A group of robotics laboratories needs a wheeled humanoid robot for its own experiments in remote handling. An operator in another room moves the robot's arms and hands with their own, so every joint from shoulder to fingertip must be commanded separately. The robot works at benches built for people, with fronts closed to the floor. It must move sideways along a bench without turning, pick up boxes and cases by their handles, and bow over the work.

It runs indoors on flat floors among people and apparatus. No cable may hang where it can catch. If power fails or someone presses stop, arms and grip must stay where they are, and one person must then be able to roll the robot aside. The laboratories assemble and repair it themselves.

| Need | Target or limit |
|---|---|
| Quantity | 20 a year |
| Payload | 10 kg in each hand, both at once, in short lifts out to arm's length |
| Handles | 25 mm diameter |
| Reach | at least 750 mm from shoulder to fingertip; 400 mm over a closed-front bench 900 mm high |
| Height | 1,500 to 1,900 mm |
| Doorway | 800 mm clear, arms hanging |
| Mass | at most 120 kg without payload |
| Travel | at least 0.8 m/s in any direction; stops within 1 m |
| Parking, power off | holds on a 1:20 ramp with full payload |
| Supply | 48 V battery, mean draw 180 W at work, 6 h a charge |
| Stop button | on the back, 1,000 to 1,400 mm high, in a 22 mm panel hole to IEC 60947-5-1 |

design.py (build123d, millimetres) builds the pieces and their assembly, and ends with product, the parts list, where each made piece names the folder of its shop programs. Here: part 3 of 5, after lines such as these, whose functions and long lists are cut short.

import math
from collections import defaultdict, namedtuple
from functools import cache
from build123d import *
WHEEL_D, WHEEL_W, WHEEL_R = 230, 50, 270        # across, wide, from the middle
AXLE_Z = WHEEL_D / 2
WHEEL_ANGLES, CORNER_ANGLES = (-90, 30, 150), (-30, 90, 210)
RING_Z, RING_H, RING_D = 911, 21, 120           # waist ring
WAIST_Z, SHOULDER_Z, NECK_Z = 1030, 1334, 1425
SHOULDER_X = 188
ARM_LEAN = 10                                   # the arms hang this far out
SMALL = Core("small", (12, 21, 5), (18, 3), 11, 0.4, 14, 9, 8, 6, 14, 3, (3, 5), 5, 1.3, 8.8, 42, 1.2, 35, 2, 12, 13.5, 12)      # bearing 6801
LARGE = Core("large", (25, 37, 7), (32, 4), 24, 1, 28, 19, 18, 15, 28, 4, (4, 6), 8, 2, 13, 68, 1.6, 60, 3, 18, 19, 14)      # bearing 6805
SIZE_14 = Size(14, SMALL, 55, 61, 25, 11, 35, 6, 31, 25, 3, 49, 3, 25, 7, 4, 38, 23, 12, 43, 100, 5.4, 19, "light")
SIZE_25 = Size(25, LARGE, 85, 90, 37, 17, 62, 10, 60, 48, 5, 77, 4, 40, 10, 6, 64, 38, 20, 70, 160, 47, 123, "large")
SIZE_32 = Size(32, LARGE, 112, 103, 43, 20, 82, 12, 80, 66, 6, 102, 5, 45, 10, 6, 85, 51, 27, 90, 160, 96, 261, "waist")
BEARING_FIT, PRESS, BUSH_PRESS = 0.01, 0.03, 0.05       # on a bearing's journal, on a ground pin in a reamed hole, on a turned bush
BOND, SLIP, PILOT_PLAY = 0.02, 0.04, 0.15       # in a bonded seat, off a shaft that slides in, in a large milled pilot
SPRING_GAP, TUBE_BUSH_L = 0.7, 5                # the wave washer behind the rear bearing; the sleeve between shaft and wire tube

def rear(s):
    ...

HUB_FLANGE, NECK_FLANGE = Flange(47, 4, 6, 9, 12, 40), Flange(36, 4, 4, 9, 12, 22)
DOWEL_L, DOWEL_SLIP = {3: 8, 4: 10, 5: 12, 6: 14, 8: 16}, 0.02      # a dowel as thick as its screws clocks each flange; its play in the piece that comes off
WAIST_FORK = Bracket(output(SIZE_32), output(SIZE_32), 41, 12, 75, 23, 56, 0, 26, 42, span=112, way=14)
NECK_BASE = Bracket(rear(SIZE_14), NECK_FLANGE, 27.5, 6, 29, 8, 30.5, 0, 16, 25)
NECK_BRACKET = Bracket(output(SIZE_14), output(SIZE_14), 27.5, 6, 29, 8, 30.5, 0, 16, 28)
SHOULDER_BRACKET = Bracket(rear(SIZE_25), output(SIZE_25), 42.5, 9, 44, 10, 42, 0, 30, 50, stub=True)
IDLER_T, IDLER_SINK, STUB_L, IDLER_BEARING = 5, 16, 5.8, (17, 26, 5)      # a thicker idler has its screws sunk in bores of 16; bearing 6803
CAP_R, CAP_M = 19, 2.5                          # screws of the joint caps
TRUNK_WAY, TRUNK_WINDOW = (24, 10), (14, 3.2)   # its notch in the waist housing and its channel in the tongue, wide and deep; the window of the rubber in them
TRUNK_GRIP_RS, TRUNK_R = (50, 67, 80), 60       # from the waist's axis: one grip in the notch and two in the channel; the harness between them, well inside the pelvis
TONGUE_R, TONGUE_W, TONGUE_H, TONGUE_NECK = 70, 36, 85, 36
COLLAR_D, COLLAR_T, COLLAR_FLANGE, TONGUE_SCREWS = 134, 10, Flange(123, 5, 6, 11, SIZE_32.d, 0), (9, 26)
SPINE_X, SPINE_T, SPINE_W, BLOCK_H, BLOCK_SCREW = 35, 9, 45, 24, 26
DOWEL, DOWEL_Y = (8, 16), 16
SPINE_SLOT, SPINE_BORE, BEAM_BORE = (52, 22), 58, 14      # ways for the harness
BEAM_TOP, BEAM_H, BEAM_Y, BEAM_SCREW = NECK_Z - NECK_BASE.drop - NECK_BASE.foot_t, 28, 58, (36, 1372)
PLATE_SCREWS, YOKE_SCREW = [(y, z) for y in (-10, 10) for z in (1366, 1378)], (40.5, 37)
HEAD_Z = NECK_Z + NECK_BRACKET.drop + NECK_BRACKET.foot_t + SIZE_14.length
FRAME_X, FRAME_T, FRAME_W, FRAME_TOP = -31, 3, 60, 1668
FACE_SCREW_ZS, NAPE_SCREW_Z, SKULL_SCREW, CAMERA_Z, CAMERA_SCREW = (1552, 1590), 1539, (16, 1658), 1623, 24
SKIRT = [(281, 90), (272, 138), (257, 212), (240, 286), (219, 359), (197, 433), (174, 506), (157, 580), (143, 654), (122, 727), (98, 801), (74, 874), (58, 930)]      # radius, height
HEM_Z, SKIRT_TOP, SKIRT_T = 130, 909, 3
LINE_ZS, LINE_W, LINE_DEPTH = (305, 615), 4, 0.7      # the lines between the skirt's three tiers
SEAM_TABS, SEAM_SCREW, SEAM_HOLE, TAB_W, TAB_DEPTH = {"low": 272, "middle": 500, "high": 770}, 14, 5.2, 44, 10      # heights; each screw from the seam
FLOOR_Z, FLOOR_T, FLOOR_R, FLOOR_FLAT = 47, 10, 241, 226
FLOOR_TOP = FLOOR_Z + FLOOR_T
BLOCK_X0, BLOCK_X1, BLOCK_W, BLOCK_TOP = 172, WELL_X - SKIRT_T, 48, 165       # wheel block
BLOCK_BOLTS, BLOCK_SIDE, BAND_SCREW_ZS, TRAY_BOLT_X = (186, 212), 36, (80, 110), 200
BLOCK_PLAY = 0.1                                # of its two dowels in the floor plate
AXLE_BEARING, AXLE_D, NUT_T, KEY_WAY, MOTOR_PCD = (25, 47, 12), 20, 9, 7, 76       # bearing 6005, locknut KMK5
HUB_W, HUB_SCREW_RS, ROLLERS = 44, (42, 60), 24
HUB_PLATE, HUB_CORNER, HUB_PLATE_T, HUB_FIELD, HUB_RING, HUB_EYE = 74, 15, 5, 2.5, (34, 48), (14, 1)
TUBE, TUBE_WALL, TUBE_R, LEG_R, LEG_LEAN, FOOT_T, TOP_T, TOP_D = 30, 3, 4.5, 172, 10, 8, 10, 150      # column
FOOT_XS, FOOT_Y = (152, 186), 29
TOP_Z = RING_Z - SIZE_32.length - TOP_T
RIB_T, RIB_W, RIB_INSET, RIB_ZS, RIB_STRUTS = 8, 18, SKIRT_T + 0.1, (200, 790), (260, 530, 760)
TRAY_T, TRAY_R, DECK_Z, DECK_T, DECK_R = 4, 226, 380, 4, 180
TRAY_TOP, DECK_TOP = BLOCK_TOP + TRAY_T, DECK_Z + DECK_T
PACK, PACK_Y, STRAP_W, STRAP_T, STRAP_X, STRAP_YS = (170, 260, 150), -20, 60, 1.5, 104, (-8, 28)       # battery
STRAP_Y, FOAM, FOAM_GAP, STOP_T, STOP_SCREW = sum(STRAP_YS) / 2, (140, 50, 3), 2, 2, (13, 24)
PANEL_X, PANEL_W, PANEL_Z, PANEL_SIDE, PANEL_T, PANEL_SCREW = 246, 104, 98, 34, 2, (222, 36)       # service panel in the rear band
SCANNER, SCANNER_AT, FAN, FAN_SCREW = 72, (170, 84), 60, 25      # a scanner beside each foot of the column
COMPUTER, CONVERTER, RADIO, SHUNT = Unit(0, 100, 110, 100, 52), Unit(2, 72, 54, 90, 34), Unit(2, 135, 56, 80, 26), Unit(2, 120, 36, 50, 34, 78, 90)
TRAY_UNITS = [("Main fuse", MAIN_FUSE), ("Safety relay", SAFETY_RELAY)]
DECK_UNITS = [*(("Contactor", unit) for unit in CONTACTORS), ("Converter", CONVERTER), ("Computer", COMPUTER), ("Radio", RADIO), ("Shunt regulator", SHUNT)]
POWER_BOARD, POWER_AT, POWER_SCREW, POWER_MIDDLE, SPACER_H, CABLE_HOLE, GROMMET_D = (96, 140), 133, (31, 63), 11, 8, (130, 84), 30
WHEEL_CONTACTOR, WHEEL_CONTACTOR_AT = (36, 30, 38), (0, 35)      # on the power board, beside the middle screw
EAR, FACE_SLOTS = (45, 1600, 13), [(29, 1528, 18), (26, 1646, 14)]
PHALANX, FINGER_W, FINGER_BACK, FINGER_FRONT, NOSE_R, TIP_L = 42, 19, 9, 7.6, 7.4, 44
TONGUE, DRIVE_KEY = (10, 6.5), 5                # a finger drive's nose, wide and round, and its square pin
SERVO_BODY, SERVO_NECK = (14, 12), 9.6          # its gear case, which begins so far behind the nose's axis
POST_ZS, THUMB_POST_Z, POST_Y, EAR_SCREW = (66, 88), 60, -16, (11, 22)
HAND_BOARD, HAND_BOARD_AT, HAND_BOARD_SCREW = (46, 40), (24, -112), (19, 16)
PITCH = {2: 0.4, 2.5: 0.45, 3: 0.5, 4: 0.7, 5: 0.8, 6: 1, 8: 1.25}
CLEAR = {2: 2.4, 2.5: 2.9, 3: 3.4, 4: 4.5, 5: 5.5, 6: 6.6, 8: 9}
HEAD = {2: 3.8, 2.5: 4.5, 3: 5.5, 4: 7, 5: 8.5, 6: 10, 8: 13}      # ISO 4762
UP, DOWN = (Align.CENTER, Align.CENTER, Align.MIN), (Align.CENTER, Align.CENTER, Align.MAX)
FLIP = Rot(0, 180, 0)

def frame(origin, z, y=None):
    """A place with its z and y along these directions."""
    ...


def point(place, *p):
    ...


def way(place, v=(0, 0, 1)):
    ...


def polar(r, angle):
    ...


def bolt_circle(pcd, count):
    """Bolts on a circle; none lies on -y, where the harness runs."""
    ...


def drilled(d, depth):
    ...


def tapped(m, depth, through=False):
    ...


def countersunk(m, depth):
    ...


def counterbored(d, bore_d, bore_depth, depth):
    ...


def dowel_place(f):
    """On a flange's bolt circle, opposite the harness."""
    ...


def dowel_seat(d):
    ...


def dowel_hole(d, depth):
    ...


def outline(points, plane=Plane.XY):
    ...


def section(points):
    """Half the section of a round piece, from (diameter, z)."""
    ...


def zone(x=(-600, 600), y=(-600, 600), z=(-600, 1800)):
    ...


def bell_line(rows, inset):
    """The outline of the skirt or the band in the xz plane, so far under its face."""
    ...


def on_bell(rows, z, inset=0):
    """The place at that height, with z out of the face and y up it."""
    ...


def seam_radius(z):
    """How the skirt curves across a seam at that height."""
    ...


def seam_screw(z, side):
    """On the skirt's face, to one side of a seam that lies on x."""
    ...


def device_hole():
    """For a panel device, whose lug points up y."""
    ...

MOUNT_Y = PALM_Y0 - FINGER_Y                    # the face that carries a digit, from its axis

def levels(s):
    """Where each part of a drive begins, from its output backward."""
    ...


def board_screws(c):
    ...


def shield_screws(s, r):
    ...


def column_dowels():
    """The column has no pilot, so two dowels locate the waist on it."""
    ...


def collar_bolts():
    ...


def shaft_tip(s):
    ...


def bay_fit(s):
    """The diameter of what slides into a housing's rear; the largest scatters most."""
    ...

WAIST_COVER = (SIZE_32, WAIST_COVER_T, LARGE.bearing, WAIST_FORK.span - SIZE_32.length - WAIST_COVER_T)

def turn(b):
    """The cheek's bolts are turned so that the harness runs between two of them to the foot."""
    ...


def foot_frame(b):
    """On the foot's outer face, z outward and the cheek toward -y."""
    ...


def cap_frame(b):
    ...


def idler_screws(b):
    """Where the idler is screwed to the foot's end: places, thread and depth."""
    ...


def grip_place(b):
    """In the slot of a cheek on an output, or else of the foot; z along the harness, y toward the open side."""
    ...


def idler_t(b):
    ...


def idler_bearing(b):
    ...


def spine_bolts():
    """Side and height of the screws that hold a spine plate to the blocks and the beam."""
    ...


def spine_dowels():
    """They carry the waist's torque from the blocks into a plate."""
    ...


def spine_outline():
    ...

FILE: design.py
def make_spine_plate():
    """From the shoulder's axis, y up, the drive on its upper face."""
    s, top = SIZE_25, BEAM_TOP - SHOULDER_Z
    with BuildPart() as plate:
        extrude(spine_outline(), SPINE_T)
        Cylinder((s.bay - SLIP) / 2, SPINE_T + 1, align=UP)
        with Locations(FLIP):
            drilled(SPINE_BORE, SPINE_T + 1)
        with Locations(*[Rot(0, 0, 90) * p * FLIP for p in bolt_circle(s.ring_pcd, s.count)]):
            counterbored(CLEAR[s.ring_m], 8, s.ring_m + 0.2, SPINE_T)
        with Locations(Rot(0, 0, 90) * dowel_place(rear(s)) * FLIP):
            dowel_hole(s.ring_m, SPINE_T)
        with Locations(*[(y, z - SHOULDER_Z, SPINE_T) for y, z in spine_bolts()]):
            drilled(CLEAR[6], SPINE_T)
        with Locations(*[p * Pos(0, 0, SPINE_T) for p in spine_dowels()]):
            dowel_hole(DOWEL[0], SPINE_T)
        with Locations(*[frame((y, top, YOKE_SCREW[0] - SPINE_X), (0, 1, 0)) for y in (-YOKE_SCREW[1], YOKE_SCREW[1])]):
            tapped(3, 7)
    return plate.part


def make_shoulder_beam():
    """Its top at z = 0."""
    with BuildPart() as beam:
        Box(2 * SPINE_X, 2 * BEAM_Y, BEAM_H, align=DOWN)
        counterbored(BEAM_BORE, NECK_FLANGE.spigot, 2, BEAM_H)
        with Locations(*bolt_circle(NECK_FLANGE.pcd, NECK_FLANGE.count)):
            tapped(4, NECK_FLANGE.depth)
        with Locations(Rot(0, 0, 90) * dowel_place(NECK_FLANGE)):
            dowel_seat(NECK_FLANGE.m)
        with Locations(*[frame((a * SPINE_X, b * BEAM_SCREW[0], BEAM_SCREW[1] - BEAM_TOP), (a, 0, 0)) for a in (-1, 1) for b in (-1, 1)]):
            tapped(6, 13)
        with Locations(*[frame((x, b * BEAM_Y, z - BEAM_TOP), (0, b, 0)) for x, z in PLATE_SCREWS for b in (-1, 1)]):
            tapped(3, 7)
    return beam.part


# A bent strip: the corners of its middle line in x and z, thickness, inner radius and width.
Strip = namedtuple("Strip", "line thick radius width")
COLLAR_PLATE = Strip([(BEAM_Y + 1, 1360), (BEAM_Y + 1, BEAM_TOP + 2), (BEAM_Y - 12, BEAM_TOP + 15)], 2, 2, 2 * SPINE_X - 1)
HEAD_FRAME = Strip([(30, FRAME_T / 2), (FRAME_X - FRAME_T / 2, FRAME_T / 2), (FRAME_X - FRAME_T / 2, FRAME_TOP - HEAD_Z)], FRAME_T, 3, FRAME_W)
STRAP_SIDE, STRAP_TOP = PACK[0] / 2 + 1 + STRAP_T / 2, PACK[2] + FOAM_GAP + STRAP_T / 2
STRAP = Strip([(-STRAP_X - 10, STRAP_T / 2), (-STRAP_SIDE, STRAP_T / 2), (-STRAP_SIDE, STRAP_TOP), (STRAP_SIDE, STRAP_TOP), (STRAP_SIDE, STRAP_T / 2), (STRAP_X + 10, STRAP_T / 2)], STRAP_T, 1.5, STRAP_W)
BATTERY_STOP = Strip([(21, STOP_T / 2), (STOP_T / 2, STOP_T / 2), (STOP_T / 2, 22)], STOP_T, 2, 66)
SERVICE_PANEL = Strip([(210, PANEL_T / 2), (PANEL_X - PANEL_T / 2, PANEL_T / 2), (PANEL_X - PANEL_T / 2, PANEL_Z + 20 - FLOOR_TOP)], PANEL_T, 2, PANEL_W)


def strip_section(strip):
    with BuildSketch(Plane.XZ) as sketch:
        with BuildLine():
            FilletPolyline(*strip.line, radius=strip.radius + strip.thick / 2)
        trace(line_width=strip.thick)
    return sketch.sketch


def make_collar_plate():
    with BuildPart() as plate:
        extrude(strip_section(COLLAR_PLATE), COLLAR_PLATE.width / 2, both=True)
        with Locations(*[frame((BEAM_Y + 2, y, z), (1, 0, 0)) for y, z in PLATE_SCREWS]):
            drilled(CLEAR[3], 2)
    return plate.part


def make_head_frame():
    """On the neck yaw drive's rear face."""
    with BuildPart() as bracket:
        extrude(strip_section(HEAD_FRAME), FRAME_W / 2, both=True)
        with Locations((0, 0, FRAME_T)):
            drilled(24, FRAME_T)
            with Locations(*bolt_circle(SIZE_14.ring_pcd, SIZE_14.count)):
                drilled(CLEAR[3], FRAME_T)
        with Locations(*[frame((FRAME_X, 0, z - HEAD_Z), (1, 0, 0)) for z in FACE_SCREW_ZS]):
            drilled(3.2, FRAME_T)
        with Locations(frame((FRAME_X, 0, CAMERA_Z - HEAD_Z), (1, 0, 0))):      # the camera's lead
            drilled(14, FRAME_T)
        with Locations(*[frame((FRAME_X, y, z - HEAD_Z), (1, 0, 0)) for y, z in [(0, NAPE_SCREW_Z), *((a * y, z) for a in (-1, 1) for y, z in (SKULL_SCREW, (CAMERA_SCREW, CAMERA_Z)))]]):
            tapped(3, FRAME_T, through=True)
    return bracket.part


# ================================================================ base: x points out, along a wheel's axle or between two wheels
def around(angles, place):
    return [Rot(0, 0, a) * place for a in angles]


def block_bolts():
    return [Pos(x, side * BLOCK_SIDE) for x in BLOCK_BOLTS for side in (-1, 1)]


def block_dowels():
    return [Pos(sum(BLOCK_BOLTS) / 2, side * BLOCK_SIDE) for side in (-1, 1)]


def foot_bolts():
    return [Pos(x, side * FOOT_Y) for x in FOOT_XS for side in (-1, 1)]


def corners(x, y):
    return [Pos(a * x, b * y) for a in (-1, 1) for b in (-1, 1)]


def panel_screws():
    return [Pos(PANEL_SCREW[0], side * PANEL_SCREW[1]) for side in (-1, 1)]


def scanner_places():
    """Near the rim, so that each scanner sees into the shadow that a wheel casts for its neighbour."""
    return around(CORNER_ANGLES, Pos(*SCANNER_AT))


def scanner_screws():
    return [at * p for at in scanner_places() for p in corners(SCANNER / 2 - 6, SCANNER / 2 - 6)]


def make_floor_plate():
    with BuildPart() as plate:
        with BuildSketch():
            Circle(FLOOR_R)
            with Locations(*around(WHEEL_ANGLES, Pos(FLOOR_FLAT + 50, 0))):
                Rectangle(100, 300, mode=Mode.SUBTRACT)
            with Locations(*scanner_places()):      # the scanners hang through here
                Circle(29, mode=Mode.SUBTRACT)
        extrude(amount=-FLOOR_T)
        with Locations(*[p for bolt in block_bolts() for p in around(WHEEL_ANGLES, bolt)]):
            drilled(CLEAR[8], FLOOR_T)
        with Locations(*[p for dowel in block_dowels() for p in around(WHEEL_ANGLES, dowel)]):
            drilled(DOWEL[0] + BLOCK_PLAY, FLOOR_T)
        with Locations(*[p for bolt in foot_bolts() for p in around(CORNER_ANGLES, bolt)]):
            tapped(8, FLOOR_T, through=True)
        with Locations(*scanner_screws(), *[Rot(0, 0, 90) * p for p in panel_screws()]):
            tapped(4, FLOOR_T, through=True)
    return plate.part


AXLE_AT = frame((0, 0, AXLE_Z), (1, 0, 0), (0, 0, 1))      # z out along the axle, y up
INNER_BEARING, OUTER_BEARING = BLOCK_X0 + 14, BLOCK_X1 - AXLE_BEARING[2]
HUB_X0, HUB_X1, AXLE_X0, AXLE_X1 = WHEEL_R - HUB_W / 2, WHEEL_R + HUB_W / 2, 143, WHEEL_R + HUB_W / 2 - 8.5
KEY, KEY_L, KEY_XS = 6, 22, (158, 266)      # DIN 6885 A


def key_way():
    """Through this hole a hex key reaches the locknut's locking screw, once the axle is turned to suit."""
    return frame((0, BLOCK_TOP - AXLE_Z, INNER_BEARING - NUT_T / 2 - 1), (0, 1, 0))


def make_wheel_block():
    """Carries a wheel's axle in two ball bearings; z out along the axle, y up."""
    low, top, length = FLOOR_TOP - AXLE_Z, BLOCK_TOP - AXLE_Z, BLOCK_X1 - BLOCK_X0
    with BuildPart() as block:
        extrude(outline([(-BLOCK_W, low), (BLOCK_W, low), (BLOCK_W, top), (-BLOCK_W, top)], Plane.XY.offset(BLOCK_X0)), length)
        with Locations((0, 0, BLOCK_X1)):
            counterbored(AXLE_BEARING[1] - 5, AXLE_BEARING[1], AXLE_BEARING[2], length)
            with Locations(*[(side * BLOCK_SIDE, z - AXLE_Z) for side in (-1, 1) for z in BAND_SCREW_ZS]):
                tapped(4, 9)
        with Locations(Pos(0, 0, BLOCK_X0) * FLIP):
            counterbored(AXLE_BEARING[1], 50, INNER_BEARING - BLOCK_X0, INNER_BEARING + AXLE_BEARING[2] - BLOCK_X0)
            with Locations(*bolt_circle(MOTOR_PCD, 4)):
                tapped(5, 12)
        with Locations(*[frame((side * BLOCK_SIDE, low, x), (0, -1, 0)) for side in (-1, 1) for x in BLOCK_BOLTS]):
            tapped(8, 17)
        with Locations(*[frame((p.position.Y, low, p.position.X), (0, -1, 0)) for p in block_dowels()]):
            dowel_seat(DOWEL[0])
        with Locations(key_way()):
            drilled(KEY_WAY, top)
        with Locations(*[frame((side * BLOCK_SIDE, top, TRAY_BOLT_X), (0, 1, 0)) for side in (-1, 1)]):
            tapped(6, 12)
    return block.part


def axle_points():
    d, seat, nut = AXLE_D - 0.02, AXLE_BEARING[0] + BEARING_FIT, INNER_BEARING - NUT_T - 1.5
    return [(0, AXLE_X0), (d - 2, AXLE_X0), (d, AXLE_X0 + 1), (d, nut), (22.6, nut), (25, nut + 1.2), (25, INNER_BEARING + 2), (seat, INNER_BEARING + 2.5), (seat, BLOCK_X1), (27.6, BLOCK_X1), (28, BLOCK_X1 + 0.2),
            (28, HUB_X0 - 0.2), (27.6, HUB_X0), (d, HUB_X0), (d, AXLE_X1 - 1), (d - 2, AXLE_X1), (0, AXLE_X1)]


def key_outline(x):
    with BuildSketch(Plane(frame((0, AXLE_D / 2 - 3.5, x), (0, 1, 0), (0, 0, 1)))) as sketch:
        SlotOverall(KEY_L, KEY, rotation=90)
    return sketch.sketch


def make_axle():
    with BuildPart() as axle:
        revolve(section(axle_points()), Axis.Z)
        for x in KEY_XS:
            extrude(key_outline(x), KEY, mode=Mode.SUBTRACT)
        with Locations((0, 0, AXLE_X1)):
            tapped(8, 16)
    return axle.part


def make_key():
    with BuildPart() as key:
        extrude(key_outline(0), KEY)
    return key.part


def axle_washer_points():
    return [(CLEAR[8], 0), (31, 0), (32, 0.5), (32, 6), (31, 6.5), (2.24 * 8, 6.5), (CLEAR[8], 6.5 - (2.24 * 8 - CLEAR[8]) / 2)]


def make_axle_washer():
    with BuildPart() as washer:
        revolve(section(axle_washer_points()), Axis.Z)
    return washer.part


def make_locknut():
    """Sets the play of the axle's two bearings, and is locked on the thread by a radial screw."""
    with BuildPart() as nut:
        revolve(section([(25, 0), (38, 0), (38, NUT_T - 2), (32, NUT_T), (25, NUT_T)]), Axis.Z)
        with PolarLocations(19, 4):
            Box(4, 5, NUT_T, align=UP, mode=Mode.SUBTRACT)
    return nut.part


def keyed_bore(depth):
    drilled(AXLE_D, depth)
    Box(KEY, AXLE_D / 2 + 2.8, depth, align=(Align.CENTER, Align.MIN, Align.MAX), mode=Mode.SUBTRACT)


def make_wheel_motor():
    """Its flange's face at z = 0."""
    with BuildPart() as motor:
        with BuildSketch():
            RectangleRounded(70, 70, 6)
        extrude(amount=-8)
        revolve(section([(32.1, 3), (49.4, 3), (50 - SLIP, 2.6), (50 - SLIP, -1), (62, -1), (62, -62), (58, -62), (58, -66), (60, -66), (60, -116), (57, -116), (57, -138), (0, -138), (0, -32.1), (32.1, -32.1), (32.1, -12), (36.1, -10), (32.1, -8)]), Axis.Z)
        revolve(section([(0, 0), (0, -32.1), (32.1, -32.1), (32.1, -12), (36.1, -10), (32.1, -8), (32.1, 0)]), Axis.Z, mode=Mode.SUBTRACT)
        with Locations(*bolt_circle(MOTOR_PCD, 4)):
            drilled(CLEAR[5], 8)
    return motor.part


def make_wheel_motor_output():
    with BuildPart() as hub:
        revolve(section([(0, 2), (32, 2), (32, -8.05), (35.9, -10), (32, -11.95), (32, -32), (0, -32)]), Axis.Z)
        with Locations((0, 0, 2)):
            keyed_bore(32)
    return hub.part


ROLLER_R = (WHEEL_D - WHEEL_W) / 2


def hub_screws():
    return [Pos(*polar(r, 90 * k)) for r in HUB_SCREW_RS for k in range(4)]


def make_omni_hub():
    with BuildPart() as hub:
        rim = 2 * ROLLER_R - WHEEL_W
        revolve(section([(0, -HUB_W / 2), (rim + 6, -HUB_W / 2), (rim + 6, -14), (rim, -4), (rim, 4), (rim + 6, 14), (rim + 6, HUB_W / 2), (0, HUB_W / 2)]), Axis.Z)
        with Locations((0, 0, HUB_W / 2)):
            keyed_bore(HUB_W)
            drilled(36, 8)
            with Locations(*hub_screws()):
                tapped(6, 12, through=True)
    return hub.part


def make_omni_rollers():
    with BuildPart() as rollers:
        with BuildSketch(Plane.XZ) as core:
            with Locations((ROLLER_R, 0)):
                Circle(WHEEL_W / 2 - 7)
        revolve(axis=Axis.Z)
        with BuildSketch(Plane.XZ) as roller:
            with Locations((ROLLER_R, 0)):
                Circle(WHEEL_W / 2)
        with BuildPart(mode=Mode.PRIVATE) as one:
            revolve(roller.sketch, Axis.Z, 360 / ROLLERS - 1.6)
        with PolarLocations(0, ROLLERS, -(360 / ROLLERS - 1.6) / 2):
            add(one.part)
    return rollers.part


def hub_fields():
    """Four sunk fields leave a cross and a boss."""
    with BuildSketch(Plane.XY.offset(HUB_PLATE_T)) as fields:
        RegularPolygon(HUB_PLATE + HUB_CORNER - 6, 4)
        Rectangle(3 * HUB_PLATE, 22, mode=Mode.SUBTRACT)
        Rectangle(22, 3 * HUB_PLATE, mode=Mode.SUBTRACT)
        Circle(29, mode=Mode.SUBTRACT)
        fillet(fields.vertices(), 3.5)
    return fields.sketch


def make_hub_plate():
    with BuildPart() as plate:
        with BuildSketch() as plan:
            Polygon(*[(Rot(0, 0, 90 * k) * Pos(HUB_PLATE, side * HUB_CORNER)).position for k in range(4) for side in (-1, 1)], align=None)
            fillet(plan.vertices(), 5)
        extrude(amount=HUB_PLATE_T)
        with BuildSketch(Plane.XY.offset(HUB_PLATE_T)) as ring:
            Circle(HUB_RING[1] / 2)
            Circle(HUB_RING[0] / 2, mode=Mode.SUBTRACT)
        extrude(ring.sketch + hub_fields(), -HUB_FIELD, mode=Mode.SUBTRACT)
        with Locations((0, 0, HUB_PLATE_T)):
            drilled(*HUB_EYE)
        with Locations(*[Pos(0, 0, HUB_PLATE_T) * p for p in hub_screws()]):
            countersunk(6, HUB_PLATE_T)
    return plate.part


LEG_Z = FLOOR_TOP + FOOT_T
LEG_SLOPE, LEG_HALF = math.tan(math.radians(LEG_LEAN)), TUBE / 2 / math.cos(math.radians(LEG_LEAN))
LEG_L = (TOP_Z - LEG_Z) / math.cos(math.radians(LEG_LEAN))


def leg_x(z):
    return LEG_R - (z - LEG_Z) * LEG_SLOPE


def make_column_leg():
    with BuildPart() as leg:
        with BuildSketch(Plane.XY.offset(-10)):
            RectangleRounded(TUBE, TUBE, TUBE_R)
            RectangleRounded(TUBE - 2 * TUBE_WALL, TUBE - 2 * TUBE_WALL, TUBE_R - TUBE_WALL, mode=Mode.SUBTRACT)
        extrude(amount=LEG_L + 20)
        split(bisect_by=Plane((0, 0, 0), z_dir=(LEG_SLOPE, 0, 1)), keep=Keep.TOP)
        split(bisect_by=Plane((0, 0, LEG_L), z_dir=(LEG_SLOPE, 0, 1)), keep=Keep.BOTTOM)
    return leg.part


def make_column_foot():
    with BuildPart() as foot:
        with BuildSketch():
            with Locations((sum(FOOT_XS) / 2, 0)):
                RectangleRounded(FOOT_XS[1] - FOOT_XS[0] + 28, 2 * FOOT_Y + 28, 8)
            with Locations(*foot_bolts(), Pos(LEG_R, 0)):      # the middle hole vents the leg
                Circle(CLEAR[8] / 2, mode=Mode.SUBTRACT)
        extrude(amount=FOOT_T)
    return foot.part


def make_column_top():
    with BuildPart() as top:
        with BuildSketch():
            Circle(TOP_D / 2)
            Circle(28, mode=Mode.SUBTRACT)
        extrude(amount=TOP_T)
        with Locations(*[Pos(0, 0, TOP_T) * p for p in bolt_circle(SIZE_32.ring_pcd, 6)]):
            drilled(CLEAR[5], TOP_T)
        with Locations(*[Pos(0, 0, TOP_T) * p for p in column_dowels()]):
            dowel_hole(SIZE_32.ring_m, TOP_T)
    return top.part


def make_skirt_rib():
    """Behind a seam of the skirt, on three struts from a leg; drawn flat, y up."""
    flat = Plane.XZ.location.inverse()
    with BuildPart() as rib:
        with BuildSketch(Plane.XY.offset(-RIB_T / 2)):
            with BuildLine():
                outer, inner = (add(flat * bell_line(tuple(SKIRT), inset)).edge() for inset in (RIB_INSET, RIB_INSET + RIB_W))
                Line(outer @ 0, inner @ 0)
                Line(outer @ 1, inner @ 1)
            make_face()
            with Locations((0, RIB_ZS[0])):
                Rectangle(300, RIB_ZS[1] - RIB_ZS[0], align=Align.MIN, mode=Mode.INTERSECT)
            for z in RIB_STRUTS:
                far = on_bell(SKIRT, z + 12, SKIRT_T + 4).position.X
                Polygon((leg_x(z - 12) + LEG_HALF, z - 12), (far, z - 12), (far, z + 12), (leg_x(z + 12) + LEG_HALF, z + 12), align=None)
        extrude(amount=RIB_T)
        with Locations(*[flat * on_bell(SKIRT, z, RIB_INSET + TAB_DEPTH) for z in SEAM_TABS.values()]):      # notches for the tabs
            Box(2 * RIB_T, RIB_T + 0.6, 2 * TAB_DEPTH, align=UP, mode=Mode.SUBTRACT)
        with Locations(*[flat * on_bell(SKIRT, z, RIB_INSET + 2) for z in LINE_ZS]):      # and for the lines that are pressed into the panels
            Box(2 * RIB_T, 3 * LINE_W, TAB_DEPTH, align=UP, mode=Mode.SUBTRACT)
    return rib.part

def tab_place(z):
    return on_bell(SKIRT, z, RIB_INSET) * Rot(90, 0, 0)


def tab_screws(z):
    return [tab_place(z).inverse() * seam_screw(z, side) * Pos(0, 0, -SKIRT_T) for side in (-1, 1)]


def tab_outline(z):
    r = seam_radius(z) - RIB_INSET
    with BuildSketch(Plane.XY.offset(-RIB_T / 2)) as sketch:
        with Locations((0, -r)):
            Circle(r)
        Rectangle(TAB_W, 2 * TAB_DEPTH, mode=Mode.INTERSECT)
    return sketch.sketch


def make_seam_tab(z):
    """Lies across a rib, and takes one screw of each panel; drawn flat, y out."""
    with BuildPart() as tab:
        extrude(tab_outline(z), RIB_T)
        with Locations(*tab_screws(z)):
            tapped(4, TAB_DEPTH + 1, through=True)
    return tab.part


def strap_screws():
    return [Pos(side * STRAP_X, y) for side in (-1, 1) for y in STRAP_YS]


def stop_places():
    """At the pack's two ends, x away from it."""
    return [Pos(0, PACK_Y) * p for p in around((-90, 90), Pos(PACK[1] / 2 + 0.5, 0))]


def stop_screws():
    return [Pos(STOP_SCREW[0], side * STOP_SCREW[1]) for side in (-1, 1)]


def tray_bolts():
    return [p for side in (-1, 1) for p in around(WHEEL_ANGLES, Pos(TRAY_BOLT_X, side * BLOCK_SIDE))]


def make_battery_tray():
    with BuildPart() as tray:
        with BuildSketch() as plan:
            Circle(TRAY_R)
            with Locations(*around(CORNER_ANGLES, Pos(232, 0))):      # the column's feet pass through here
                RectangleRounded(200, 2 * FOOT_Y + 34, 6, mode=Mode.SUBTRACT)
            with Locations(*tray_bolts()):
                Circle(CLEAR[6] / 2, mode=Mode.SUBTRACT)
        extrude(amount=TRAY_T)
        with Locations((0, 0, TRAY_T)):
            with Locations(*strap_screws(), *[at * p for at in stop_places() for p in stop_screws()], *[bay(unit) * p for _, unit in TRAY_UNITS for p in ears(unit)]):
                tapped(4, TRAY_T, through=True)
    return tray.part


def make_battery_strap():
    with BuildPart() as strap:
        extrude(strip_section(STRAP), STRAP_W / 2, both=True)
        with Locations(*[Pos(0, -STRAP_Y, STRAP_T) * p for p in strap_screws()]):
            drilled(CLEAR[4], STRAP_T)
    return strap.part


def make_battery_stop():
    """With the front wheel, its skirt panel and the front stop off, the pack slides out from under its strap."""
    with BuildPart() as stop:
        extrude(strip_section(BATTERY_STOP), BATTERY_STOP.width / 2, both=True)
        with Locations(*[Pos(0, 0, STOP_T) * p for p in stop_screws()]):
            drilled(CLEAR[4], STOP_T)
    return stop.part


def device_places():
    return [frame((PANEL_X, k * PANEL_SIDE, PANEL_Z - FLOOR_TOP), (1, 0, 0), (0, 0, 1)) for k in (-1, 1)]


def make_service_panel():
    with BuildPart() as panel:
        extrude(strip_section(SERVICE_PANEL), PANEL_W / 2, both=True)
        with Locations(*[Pos(0, 0, PANEL_T) * p for p in panel_screws()]):
            drilled(CLEAR[4], PANEL_T)
        for place in device_places():
            extrude(place * device_hole(), -PANEL_T, mode=Mode.SUBTRACT)
    return panel.part


def bay(unit):
    return Rot(0, 0, WHEEL_ANGLES[unit.bay]) * Pos(unit.radius, unit.aside) * Rot(0, 0, unit.turn)


def ears(unit):
    return [Pos(0, side * (unit.width / 2 + 6)) for side in (-1, 1)]


POWER_PLACE = Rot(0, 0, WHEEL_ANGLES[1]) * Pos(POWER_AT, 0)


def power_screws():
    return [*corners(*POWER_SCREW), Pos(0, POWER_MIDDLE)]


def cable_holes():
    return [Rot(0, 0, WHEEL_ANGLES[k]) * Pos(CABLE_HOLE[0], side * CABLE_HOLE[1]) for k, side in ((0, -1), (1, -1), (1, 1), (2, -1))]


def make_deck():
    with BuildPart() as deck:
        with BuildSketch():
            Circle(DECK_R)
            with Locations(*around(CORNER_ANGLES, Pos(leg_x(DECK_TOP) - LEG_HALF + 50, 0))):
                Rectangle(100, TUBE + 0.2, mode=Mode.SUBTRACT)
            Circle(FAN / 2 - 1.5, mode=Mode.SUBTRACT)
            with Locations(*cable_holes()):
                Circle(GROMMET_D / 2, mode=Mode.SUBTRACT)
        extrude(amount=-DECK_T)
        with Locations(*corners(FAN_SCREW, FAN_SCREW), *[bay(unit) * p for _, unit in DECK_UNITS for p in ears(unit)]):
            tapped(4, DECK_T, through=True)
        with Locations(*[POWER_PLACE * p for p in power_screws()]):
            tapped(3, DECK_T, through=True)
    return deck.part


def make_power_board():
    with BuildPart() as board:
        with BuildSketch():
            Rectangle(*POWER_BOARD)
            with Locations(*power_screws()):
                Circle(1.6, mode=Mode.SUBTRACT)
        extrude(amount=1.6)
    return board.part


def make_hand_board():
    with BuildPart() as board:
        with BuildSketch():
            Rectangle(*HAND_BOARD)
            with Locations(*corners(*HAND_BOARD_SCREW)):
                Circle(1.6, mode=Mode.SUBTRACT)
        extrude(amount=1.6)
    return board.part


# ================================================================ bought units, to their outer sizes
def make_deck_unit(unit):
    length, width, height = unit.length, unit.width, unit.height
    with BuildPart() as box:
        with BuildSketch():
            RectangleRounded(length, width, 5)
        extrude(amount=height)
        with BuildSketch():
            SlotOverall(width + 24, 14, rotation=90)
            with Locations(*ears(unit)):
                Circle(CLEAR[4] / 2, mode=Mode.SUBTRACT)
        extrude(amount=3)
        if unit in (COMPUTER, CONVERTER, SHUNT):      # cooling fins
            with Locations((0, 0, height)):
                with GridLocations(1, 9, 1, int(width // 9) - 2):
                    Box(length, 5, 7, align=DOWN, mode=Mode.SUBTRACT)
    return box.part


def make_battery():
    with BuildPart() as pack:
        Box(*PACK, align=UP)
        fillet(pack.edges().filter_by(Axis.Y), 4)
    return pack.part


def make_wheel_contactor():
    with BuildPart() as contactor:
        Box(*WHEEL_CONTACTOR, align=UP)
        fillet(contactor.edges().filter_by(Axis.Z), 2)
    return contactor.part


def make_battery_foam():
    """As it comes; the strap squeezes it by a third."""
    with BuildPart() as foam:
        Box(*FOAM, align=DOWN)
    return foam.part


def make_grommet():
    d, t = GROMMET_D, DECK_T
    with BuildPart() as grommet:
        revolve(section([(d - 4, 2), (d + 6, 2), (d + 6, 0), (d, 0), (d, -t), (d + 1.4, -t), (d - 2, -t - 3), (d - 4, -t - 3), (d - 6, -t - 1), (d - 6, 1)]), Axis.Z)
    return grommet.part


def make_fan():
    with BuildPart() as fan:
        with BuildSketch():
            RectangleRounded(FAN, FAN, 5)
            Circle(FAN / 2 - 1.5, mode=Mode.SUBTRACT)
            with Locations(*corners(FAN_SCREW, FAN_SCREW)):
                Circle(CLEAR[4] / 2, mode=Mode.SUBTRACT)
            Circle(13)
        extrude(amount=25)
        with PolarLocations(20, 4):
            Box(18, 3, 3, align=UP)
    return fan.part


def make_scanner():
    """Hangs head down through the floor plate and looks out under the band."""
    with BuildPart() as scanner:
        with BuildSketch():
            RectangleRounded(SCANNER, SCANNER, 6)
            with Locations(*corners(SCANNER / 2 - 6, SCANNER / 2 - 6)):
                Circle(CLEAR[4] / 2, mode=Mode.SUBTRACT)
        extrude(amount=4)
        revolve(section([(0, 20), (56, 20), (56, -16), (52, -16), (48, -31), (0, -31)]), Axis.Z)
    return scanner.part


def make_panel_device(front):
    """A 22 mm panel device, the panel's face at z = 0; front: its outline from there."""
    with BuildPart() as device:
        revolve(section([(0, -32), (18, -32), (18, -14), (22, -14), (22, 0), (29, 0), (29, 3), *front]), Axis.Z)
        Box(3, 12.7, 1.8, align=(Align.CENTER, Align.MIN, Align.MAX))      # the lug that keeps it from turning
    return device.part


def make_panel_nut():
    with BuildPart() as nut:
        with BuildSketch():
            RegularPolygon(12.5, 6, major_radius=False)
            Circle(11, mode=Mode.SUBTRACT)
        extrude(amount=4)
    return nut.part


def make_camera():
    """Its back at z = 0."""
    with BuildPart() as camera:
        with BuildSketch():
            RectangleRounded(58, 22, 4)
            with Locations((-CAMERA_SCREW, 0), (CAMERA_SCREW, 0)):
                Circle(CLEAR[3] / 2, mode=Mode.SUBTRACT)
        extrude(amount=3)
        Box(41, 20, 22, align=UP)
        with Locations((-12, 0), (12, 0)):
            Cylinder(7, 36, align=UP)
    return camera.part


def make_microphone():
    with BuildPart() as capsule:
        Cylinder(EAR[2] / 2 - 0.05, 9, align=DOWN)
    return capsule.part


def nose_bore():
    revolve(section([(0, -6), (9.1, -6), (9.1, -1), (10.8, 0), (9.1, 1), (9.1, 6), (0, 6)]).rotate(Axis.Y, 90), Axis.X, mode=Mode.SUBTRACT)


def make_finger_drive(knuckle):
    """A worm servo, its output along x at the origin and its motor up z."""
    width, r = TONGUE
    with BuildPart() as drive:
        Cylinder(r, width, rotation=(0, 90, 0))
        Box(width, SERVO_BODY[1], PHALANX - 10.5, align=UP)
        if knuckle:
            add([zone((-8, 8), (-8, MOUNT_Y), (11, 34)), zone((-14.5, 14.5), (MOUNT_Y - 3, MOUNT_Y), (17, 27))])
            with Locations((0, 0, 34)):
                Cylinder(7.5, 22, align=UP)
            with Locations(*[frame((x, MOUNT_Y, EAR_SCREW[1]), (0, 1, 0)) for x in (-EAR_SCREW[0], EAR_SCREW[0])]):
                drilled(3.2, 3)
        else:
            with Locations((0, 0, SERVO_NECK)):
                Box(*SERVO_BODY, PHALANX - 10.5 - SERVO_NECK, align=UP)
        nose_bore()
    return drive.part


def make_finger_output():
    half = TONGUE[0] / 2 + 0.3
    with BuildPart() as hub:
        revolve(section([(0, -half), (9, -half), (9, -0.95), (10.6, 0), (9, 0.95), (9, half), (0, half)]).rotate(Axis.Y, 90), Axis.X)
        Box(2 * half, DRIVE_KEY, DRIVE_KEY, mode=Mode.SUBTRACT)
    return hub.part


def make_drive_pin():
    with BuildPart() as pin:
        Box(FINGER_W - 1, DRIVE_KEY, DRIVE_KEY)
    return pin.part


def make_insert():
    with BuildPart() as insert:
        revolve(section([(5, 0), (6, 0), (6, -8), (5, -8)]), Axis.Z)
    return insert.part


def make_dowel(d, length):
    with BuildPart() as dowel:
        Cylinder(d / 2, length, align=UP)
        chamfer(dowel.edges().filter_by(GeomType.CIRCLE), d / 10)
    return dowel.part


def make_screw(kind, m, length):
    """Cap, button, countersunk, set or tapping screw, its shank down z from the face that bears."""
    tip = [(m, 0.12 * m - length), (0.76 * m, -length), (0, -length)]
    heads = {"Cap": lambda: [(0, m), (0.9 * HEAD[m], m), (HEAD[m], 0.9 * m), (HEAD[m], 0), (m, 0), *tip],
             "Button": lambda: [(0, 0.55 * m), (0.9 * m, 0.55 * m), (1.55 * m, 0.34 * m), (1.9 * m, 0.08 * m), (1.9 * m, 0), (m, 0), *tip],
             "Countersunk": lambda: [(0, 0), (2.24 * m, 0), (m, -0.62 * m), *tip],
             "Set": lambda: [(0, 0), (m, 0), *tip],
             "Tapping": lambda: [(0, 2.4), (3.6, 2.4), (5.5, 1.4), (5.5, 0), (m, 0), (m, 0.8 * m - length), (0.6, -length), (0, -length)]}
    points = heads[kind]()
    with BuildPart() as screw:
        revolve(section(points), Axis.Z)
        with BuildSketch(Plane.XY.offset(points[0][1])):
            RegularPolygon({"Cap": 0.4, "Set": 0.25}.get(kind, 0.31) * m, 6, major_radius=False)
        extrude(amount=-(0.55 if kind == "Cap" else 0.36) * m, mode=Mode.SUBTRACT)
    return screw.part


# ================================================================ assembly: where each copy stands, what holds it, and when it goes in
PLACES, BODIES, JOINS, JOINTS, COUPLES, DRIVES, LOOPS, TOOLS, CABLES, GROUPS, SCREWS = defaultdict(list), {"base": []}, [], [], [], [], [], [], [], [], set()
LENGTHS = (4, 5, 6, 8, 10, 12, 14, 16, 18, 20, 25, 30, 35, 40, 45, 50, 55, 60)
X, Y, Z = Vector(1, 0, 0), Vector(0, 1, 0), Vector(0, 0, 1)


def xyz(v):
    return [round(c, 5) for c in v]


def put(piece, place, body):
    PLACES[piece].append(place)
    BODIES.setdefault(body, []).append(name := f"{piece}-{len(PLACES[piece])}")
    return name


def copies(piece, solid):
    return [place * solid for place in PLACES[piece]]


class Steps(list):
    """The order in which one group, or the whole robot, is put together. Every screw in metal goes in with medium threadlocker."""

    def add(self, names, direction=None, travel=30, join=None, to=None):
        names = [names] if isinstance(names, str) else names
        self.append({"put": names} if direction is None else {"put": names, "from": xyz(direction), "travel": travel})
        if join:
            JOINS.append([names[0], to, join])
        return names[0]

    def screw(self, kind, m, places, body, grip, depth, sunk=3, then=None, blind=False):
        """The longest standard screws that end short of their threads' depth, in a blind hole by the tap's lead; each place has z out of the head, which lies so far sunk; then: the way on, out of the frame."""
        length = max(n for n in ((9.5, 13, 16, 19) if kind == "Tapping" else LENGTHS) if n <= grip + depth - (1.5 * PITCH[m] if blind else 0.5))
        SCREWS.add((kind, m, length))
        by_way = defaultdict(list)
        for p in places:
            by_way[tuple(round(c, 3) + 0 for c in way(p))].append((put(screw_name(kind, m, length), p, body), way(p)))
        for same in by_way.values():
            self.add([name for name, _ in same], same[0][1], length + sunk)
            if then:
                self[-1] = {"put": self[-1]["put"], "path": [xyz(same[0][1] * (length + sunk)), xyz(then)]}

    def group(self, name):
        GROUPS.append({"group": name, "steps": list(self)})
        return "@" + name


def screw_name(kind, m, length):
    return f"{kind} screw {'' if kind == 'Tapping' else 'M'}{m:g}x{length:g}"


def hinge(name, on, moves, at, axis, limits=None):
    JOINTS.append({"name": name, "type": "hinge", "on": on, "moves": moves, "at": xyz(at), "axis": xyz(axis), **({"range": list(limits)} if limits else {})})


def bearing(steps, number, place, inner, outer, direction, travel=15):
    """A ball bearing: the bodies of its two rings, and the two copies."""
    rings = [put(f"Bearing {number} outer", place, outer), put(f"Bearing {number} inner", place, inner)]
    steps.add(rings, direction, travel)
    return rings


def drive(name, s, at, out_at, fixed, out, axis, limits, speed, carried=False, housing=None, notched=False, centre=0):
    """One joint drive, built as a group and exchanged as one; hubs and rings are bonded with a medium retaining compound, which a puller parts. at, out_at: the places of its housing and its output; carried: the output is on the link nearer the base."""
    z, c, steps, rotor, front = levels(s), s.core, Steps(), name + " rotor", way(at)
    level = lambda height, place=at: place * Pos(0, 0, height)
    inner = at * Rot(0, 0, 180 if notched else 0)      # a notched housing has the board's outer plug toward its notch
    case = steps.add(put(housing or f"Housing {s.n}", at, fixed))
    stator = steps.add(put(f"Stator {s.n}", level(z.stator), fixed), -front, s.length, "glue", case)
    aside = Steps()
    shaft = aside.add(put(f"Rotor shaft {s.n}", at, rotor))
    magnets = aside.add(put(f"Rotor {s.n}", level(z.shield + 1), rotor), -front, 45, "glue", shaft)
    aside.add(put(f"Tube bush {c.name}", level(shaft_tip(s) - TUBE_BUSH_L - 0.5), rotor), front, 10, "press", shaft)
    # both bearings are pressed on by their inner rings; the outer rings then slide into housing and shield, and the seal goes in last, from the front
    # the front outer ring is bonded against its shoulder, and holds the wave generator's thrust both ways; the rear one floats on the wave washer
    first = bearing(aside, BEARING_NUMBERS[c.bearing], level(z.web - c.bearing[2]), rotor, fixed, front, 30)
    second = bearing(aside, BEARING_NUMBERS[c.bearing], level(z.shield - c.bearing[2]), rotor, fixed, -front, 20)
    steps.add(aside.group(name + " shaft"), -front, s.length)
    aside = Steps()
    shield = aside.add(put(f"End shield {s.n}", level(z.shield, inner), fixed))
    aside.add(put(f"Wave washer {c.name}", level(z.shield - c.bearing[2] - SPRING_GAP), fixed), front, 12)
    steps.add(aside.group(name + " shield"), -front, 35)
    JOINS.extend([[first[0], case, "glue"], [first[1], shaft, "press"], [second[0], shield, "press"], [second[1], shaft, "press"]])
    SCREWS.add(("Set", *c.set_screw))
    for p in shield_screws(s, bay_fit(s) / 2 + c.set_screw[1]):
        steps.add(put(screw_name("Set", *c.set_screw), at * p, fixed), way(at * p), 14)
    steps.add(put(f"Seal {c.name}", level(z.spigot), fixed), front, s.wave + 6, "press", case)
    steps.add([put(f"Brake disc {s.brake}", level(z.shield - c.bearing[2]), rotor), put(f"Brake {s.brake}", level(z.brake, inner), fixed)], -front, 35, "glue", shaft)
    disc = steps[-1]["put"][0]
    wave, cup = put(f"Wave generator {s.n}", level(z.spigot + 0.5), rotor), put(f"Flexspline {s.n}", out_at, out)
    steps.add([wave, cup, put(f"Circular spline {s.n}", at, fixed), put(f"Output bearing {s.n}", at, fixed)], front, 25, "glue", shaft)
    steps.screw("Cap", s.ring_m, [level(-s.ring_m - 1.5) * p for p in bolt_circle(s.ring_pcd, s.count)], fixed, s.gear - s.ring_m - 1.5, s.ring_screw + s.ring_m + 2 - s.gear)
    tube = steps.add(put(f"Wire tube {s.n}", out_at, out), -front, s.length + 5, "glue", cup)
    steps.add(put(f"Motor encoder {c.name}", level(z.rings - 1), rotor), -front, 20, "glue", disc)
    steps.add(put(f"Output encoder {c.name}", level(z.rings - 1, out_at), out), -front, 20, "glue", tube)
    steps.add(put(f"Driver board {c.name}", level(z.board, inner) * FLIP, fixed), -front, 15)
    steps.screw("Cap", c.board_m, [level(z.board - c.board_t, inner) * p * FLIP for p in board_screws(c)], fixed, c.posts + c.board_t, c.board_screw + 0.5 - c.posts - c.board_t)
    hinge(name, *((out, fixed) if carried else (fixed, out)), point(at, 0, 0, centre), axis, limits)
    hinge(rotor, fixed, rotor, point(at, 0, 0, z.stator - s.stator_l / 2), front)
    COUPLES.append({"follows": rotor, "drive": name, "ratio": round(s.ratio * front.dot(axis)) * (1 if carried else -1), "between": [wave, cup], "unit": True})
    DRIVES.append({"joint": name, "by": [stator, magnets], "rated": s.rated, "peak": s.peak, "speed": speed, "brake": True})
    MODULES[name], CASES[name], CUPS[name] = (s, inner, fixed, out), case, cup
    return steps


MODULES, CASES, CUPS = {}, {}, {}      # each drive, and the copies of its housing and its output
BEARING_NUMBERS = {SMALL.bearing: 6801, IDLER_BEARING: 6803, LARGE.bearing: 6805, AXLE_BEARING: 6005}


def behind(b, at, s):
    """The place of a drive whose rear face is on this bracket's cheek."""
    return at * turn(b) * Pos(0, 0, -s.length) * FLIP


def fit_dowel(steps, f, face, grip, body, mate, through=0, then=None, join="press"):
    """Driven through so much of one piece into its seat in the mate; face: the mate's, z out of it."""
    half, out = DOWEL_L[f.m] / 2, way(face)
    name = steps.add(put(dowel_name(f.m, through), face * dowel_place(f) * Pos(0, 0, -half), body), out, grip + half + 2, join, mate)
    if then:
        steps[-1] = {"put": [name], "path": [xyz(out * (grip + half + 2 + STUB_L)), xyz(then)]}


def dowel_name(d, through=0):
    return f"Dowel {d}x{DOWEL_L[d] + through}"


def screw_cheek(steps, b, at, body, mate, then=None):
    sunk = b.cheek.m + 0.2 if b.cheek.spigot else 0
    fit_dowel(steps, b.cheek, at * turn(b), b.thick, body, mate, then=then)
    steps.screw("Cap" if sunk else "Countersunk", b.cheek.m, [at * turn(b) * p * Pos(0, 0, b.thick - sunk) for p in bolt_circle(b.cheek.pcd, b.cheek.count)], body, b.thick - sunk, b.cheek.depth, sunk + 3 + STUB_L * bool(then), then, blind=True)


def screw_foot(steps, b, at, body, mate, through=0, join="press"):
    fit_dowel(steps, b.foot, at * foot_frame(b) * Pos(0, 0, through) * FLIP, b.foot_t + through, body, mate, through, join=join)
    steps.screw("Countersunk", b.foot.m, [at * foot_frame(b) * p * Pos(0, 0, -b.foot_t) * FLIP for p in bolt_circle(b.foot.pcd, b.foot.count)], body, b.foot_t + through, b.foot.depth, blind=True)


def fit_grip(steps, b, at, body, bracket):
    place = at * grip_place(b)
    steps.add(put("Harness grip", place, body), way(place, Y), 8, "glue", bracket)


def fit_idler(steps, piece, b, at, body, stub_body, stub):
    """The bearing is pushed through the loose idler on to the stub's shoulder, and so lines the idler up with the drive; only then are the screws drawn tight in their clearance holes."""
    size, inner = idler_bearing(b), at * Pos(0, 0, -b.span)
    steps.add(put(piece, inner, body), -way(at), 15)
    rings = bearing(steps, BEARING_NUMBERS[size], inner * Pos(0, 0, -size[2]), stub_body, body, -way(at))
    JOINS.append([rings[1], stub, "press"])
    places, m, depth = idler_screws(b)
    steps.screw("Button", m, [inner * p * Pos(0, 0, -IDLER_T) * FLIP for p in places], body, IDLER_T, depth, idler_t(b), blind=True)


def outer_faces(b, at):
    """The outer faces of a bracket's cheek and idler, as places for caps."""
    return [at * cap_frame(b) * Pos(0, 0, b.thick)] + [at * cap_frame(b) * Pos(0, 0, -b.span - IDLER_T) * Rot(180, 0, 0)] * bool(b.span)


def fit_caps(steps, piece, b, at, body):
    for face in outer_faces(b, at):
        steps.add(put(piece, face, body), way(face), 10)
        steps.screw("Button", CAP_M, [face * Pos(x, 0, 1.5) for x in (-CAP_R, CAP_R)], body, 1.5, IDLER_T)


def bonded(pieces, at, body, direction=Y):
    """Two sections of a shell, glued together aside; the second comes from that direction of their place."""
    steps = Steps()
    first = steps.add(put(pieces[0], at, body))
    steps.add(put(pieces[1], at, body), way(at, direction), 20, "glue", first)
    return steps


def fit_rear_cover(steps, piece, cover, at, body):
    s, thick = cover[:2]
    face = at * Pos(0, 0, -s.length) * FLIP
    name = steps.add(put(piece, face, body), way(face), 10)
    steps.screw("Button", s.ring_m, [face * p * Pos(0, 0, thick) for p in bolt_circle(s.ring_pcd, s.count)], body, thick, rear(s).depth)
    return name


def fit_device(steps, piece, face, wall, body):
    steps.add(put(piece, face, body), way(face), 40)
    steps.add(put("Panel nut", face * Pos(0, 0, -wall) * FLIP, body), -way(face), 35)


def build_base(steps):
    floor = Pos(0, 0, FLOOR_TOP)
    steps.add(put("Floor plate", floor, "base"))
    steps.add([put("Laser scanner", floor * at, "base") for at in scanner_places()], Z, 40)
    steps.screw("Cap", 4, [floor * p * Pos(0, 0, 4) for p in scanner_screws()], "base", 4, 9)
    for name, angle in zip(WHEEL_NAMES, WHEEL_ANGLES):
        at, unit, aside = Rot(0, 0, angle) * AXLE_AT, Steps(), Steps()
        out, along = way(at), lambda x: at * Pos(0, 0, x)
        block = unit.add(put("Wheel block", at, "base"))
        # the outer bearing is pressed on to the axle first, and the inner one afterwards, each by its inner ring
        axle = aside.add(put("Axle", at, name))
        rings = [bearing(aside, 6005, along(OUTER_BEARING), name, "base", -out, 100)]
        unit.add(aside.group(name + " axle"), out, 100)
        rings.append(bearing(unit, 6005, along(INNER_BEARING), name, "base", -out, 60))
        JOINS.extend(join for outer, inner in rings for join in ([outer, block, "press"], [inner, axle, "press"]))
        unit.add(put("Locknut", along(INNER_BEARING - NUT_T), name), -out, 45)
        for x in KEY_XS:
            unit.add(put("Key", along(x), name), Z, 8)
        motor = [put("Wheel gearmotor", along(BLOCK_X0), "base"), put("Wheel gearmotor output", along(BLOCK_X0), name)]
        unit.add(motor, -out, 40)
        unit.screw("Cap", 5, [along(BLOCK_X0 - 8) * p * FLIP for p in bolt_circle(MOTOR_PCD, 4)], "base", 8, 12)
        steps.add(unit.group(name + " drive"), Z, 60)
        for p in block_dowels():
            steps.add(put("Dowel", Rot(0, 0, angle) * p * Pos(0, 0, FLOOR_TOP - DOWEL[1] / 2), "base"), -Z, 25, "press", block)
        steps.screw("Cap", 8, [Rot(0, 0, angle) * p * Pos(0, 0, FLOOR_Z) * FLIP for p in block_bolts()], "base", FLOOR_T, 17)
        hinge(name, "base", name, point(at, 0, 0, WHEEL_R), out)
        DRIVES.append({"joint": name, "by": motor, "rated": 16, "peak": 40, "speed": 480, "brake": True})
    panel = Rot(0, 0, 90) * floor
    steps.add(put("Service panel", panel, "base"), Z, 30)
    steps.screw("Cap", 4, [panel * p * Pos(0, 0, PANEL_T) for p in panel_screws()], "base", PANEL_T, 9)
    for place, piece in zip(device_places(), ("Main switch", "Charging socket")):
        fit_device(steps, piece, panel * place, PANEL_T, "base")
    tray, strap = Pos(0, 0, TRAY_TOP), Steps()
    steps.add(put("Battery tray", Pos(0, 0, BLOCK_TOP), "base"), Z, 30)
    steps.screw("Cap", 6, [tray * p for p in tray_bolts()], "base", TRAY_T, 12, blind=True)
    steps.add(put("Battery", tray * Pos(0, PACK_Y), "base"), Z, 30)
    hoop = strap.add(put("Battery strap", tray * Pos(0, STRAP_Y), "base"))
    strap.add(put("Battery foam", tray * Pos(0, STRAP_Y, PACK[2] + FOAM_GAP), "base"), -Z, 160, "glue", hoop)
    steps.add(strap.group("strap"), Z, 160)
    steps.screw("Cap", 4, [tray * p * Pos(0, 0, STRAP_T) for p in strap_screws()], "base", STRAP_T, 6)
    steps.add([put("Battery stop", tray * at, "base") for at in stop_places()], Z, 160)
    steps.screw("Cap", 4, [tray * at * p * Pos(0, 0, STOP_T) for at in stop_places() for p in stop_screws()], "base", STOP_T, 6)
    for piece, unit in TRAY_UNITS:
        steps.add(put(piece, tray * bay(unit), "base"), Z, 40)
        steps.screw("Cap", 4, [tray * bay(unit) * p * Pos(0, 0, 3) for p in ears(unit)], "base", 3, 6, 30)
    column, deck_top = Steps(), Pos(0, 0, DECK_TOP)      # MIG welded in a jig
    deck, legs = column.add(put("Deck", deck_top, "base")), []
    for corner in (Rot(0, 0, a) for a in CORNER_ANGLES):
        legs.append(column.add(put("Column leg", corner * Pos(LEG_R, 0, LEG_Z) * Rot(0, -LEG_LEAN, 0), "base"), way(corner, X), 100, "weld", deck))
        column.add(put("Column foot", corner * floor, "base"), -Z, 30, "weld", legs[-1])
        rib = column.add(put("Skirt rib", corner * Plane.XZ.location, "base"), way(corner, X), 60, "weld", legs[-1])
        for name, z in SEAM_TABS.items():
            column.add(put(f"Seam tab {name}", corner * tab_place(z), "base"), way(corner * tab_place(z), Y), 20, "weld", rib)
    top = column.add(put("Column top", Pos(0, 0, TOP_Z), "base"), Z, 30)
    JOINS.extend([top, leg, "weld"] for leg in legs)
    steps.add(column.group("column"), Z, 280)
    for corner in around(CORNER_ANGLES, Pos(0, 0, LEG_Z)):
        steps.screw("Cap", 8, [corner * p for p in foot_bolts()], "base", FOOT_T, FLOOR_T + 1, 62, way(corner, X) * 150)
    for hole in cable_holes():
        steps.add(put("Grommet", deck_top * hole, "base"), Z, 15, "snap", deck)
    steps.add(put("Fan", deck_top, "base"), Z, 40)
    steps.screw("Cap", 4, [deck_top * p * Pos(0, 0, 25) for p in corners(FAN_SCREW, FAN_SCREW)], "base", 25, 6)
    for piece, unit in DECK_UNITS:
        steps.add(put(piece, deck_top * bay(unit), "base"), Z, 40)
        steps.screw("Cap", 4, [deck_top * bay(unit) * p * Pos(0, 0, 3) for p in ears(unit)], "base", 3, 6, 60, way(Rot(0, 0, WHEEL_ANGLES[unit.bay]), X) * 200)
    board = deck_top * POWER_PLACE
    steps.add([put("Spacer", board * p, "base") for p in power_screws()], Z, 20)
    card = Steps()
    printed = card.add(put("Power board", board * Pos(0, 0, SPACER_H), "base"))
    card.add(put("Wheel contactor", board * Pos(*WHEEL_CONTACTOR_AT, SPACER_H + 1.6), "base"), Z, 20, "glue", printed)      # its pins are soldered, and its foot is bonded
    steps.add(card.group("power board"), Z, 40)
    steps.screw("Cap", 3, [board * p * Pos(0, 0, SPACER_H + 1.6) for p in power_screws()], "base", SPACER_H + 1.6, 5)


WHEEL_NAMES = ("front wheel", "left wheel", "right wheel")
WAIST_AT = frame((-WAIST_FORK.reach, 0, WAIST_Z), -X, Z)
NOTCH_X, CHANNEL_X = SIZE_32.length - WAIST_FORK.reach - TRUNK_WAY[1] / 2, (TONGUE_W - TRUNK_WAY[1]) / 2      # the middles of the harness's two ways
NECK_BASE_AT, NECK_AT = frame((NECK_BASE.reach, 0, NECK_Z), X, Z), frame((-NECK_BRACKET.reach, 0, NECK_Z), -X, -Z)


def build_waist(steps):
    s, b = SIZE_32, WAIST_FORK
    ring = WAIST_AT * foot_frame(b) * Pos(0, 0, RING_H) * FLIP
    unit = drive("waist yaw", s, Pos(0, 0, RING_Z), ring, "base", "pelvis", Z, (-90, 90), 45)
    for face in around((0, 180), Pos(0, 0, TOP_Z + TOP_T) * FLIP):
        fit_dowel(unit, rear(s), face, 0, "base", CASES["waist yaw"])
    steps.add(unit.group("waist yaw drive"), Z, 30)
    for p in bolt_circle(s.ring_pcd, 6):
        steps.screw("Cap", 5, [Pos(0, 0, TOP_Z) * p * FLIP], "base", TOP_T, rear(s).depth, then=p.position * 2, blind=True)
    steps.add(put("Waist ring", ring, "pelvis"), Z, 20)
    steps.add(put("Waist fork", WAIST_AT, "pelvis"), Z, 20)
    screw_foot(steps, b, WAIST_AT, "pelvis", CUPS["waist yaw"], RING_H)
    unit = drive("waist pitch", s, WAIST_AT, WAIST_AT, "trunk", "pelvis", X, (-5, 45), 20, carried=True, housing="Waist housing", notched=True, centre=-b.reach)
    # the trunk's harness is laid in on the bench, and its tail is fed down through the fork and the yaw drive before its plugs' housings go on
    unit.add(put("Trunk grip", frame((NOTCH_X, 0, WAIST_Z + TRUNK_GRIP_RS[0]), Z, X), "trunk"), X, 15, "glue", CASES["waist pitch"])
    stub = fit_rear_cover(unit, "Waist cover", WAIST_COVER, WAIST_AT, "trunk")
    tongue = unit.add(put("Tongue", WAIST_AT * Pos(0, 0, -b.reach), "trunk"), X, 90)
    for r in TRUNK_GRIP_RS[1:]:
        unit.add(put("Trunk grip", frame((CHANNEL_X, 0, WAIST_Z + r), Z, X), "trunk"), X, 15, "glue", tongue)
    fit_dowel(unit, COLLAR_FLANGE, WAIST_AT * Pos(0, 0, -s.gear - COLLAR_T), COLLAR_T + s.gear, "trunk", tongue)
    unit.screw("Cap", COLLAR_FLANGE.m, [WAIST_AT * Pos(0, 0, -s.gear) * p for p in collar_bolts()], "trunk", COLLAR_T, COLLAR_FLANGE.depth, blind=True)
    steps.add(unit.group("waist pitch drive"), X, 130)
    screw_cheek(steps, b, WAIST_AT, "pelvis", CUPS["waist pitch"])
    fit_idler(steps, "Waist idler", b, WAIST_AT, "pelvis", "trunk", stub)


def shoulder(side):
    """The shoulder's centre with x outward, the same leaning with the arm, and the place of the shoulder bracket."""
    centre = Rot(0, 0, 90 - 90 * side) * Pos(SHOULDER_X, 0, SHOULDER_Z)
    return centre, centre * Rot(0, -ARM_LEAN, 0), centre * frame((0, SHOULDER_BRACKET.reach, 0), Y, X)


SIDES = (("left", 1), ("right", -1))
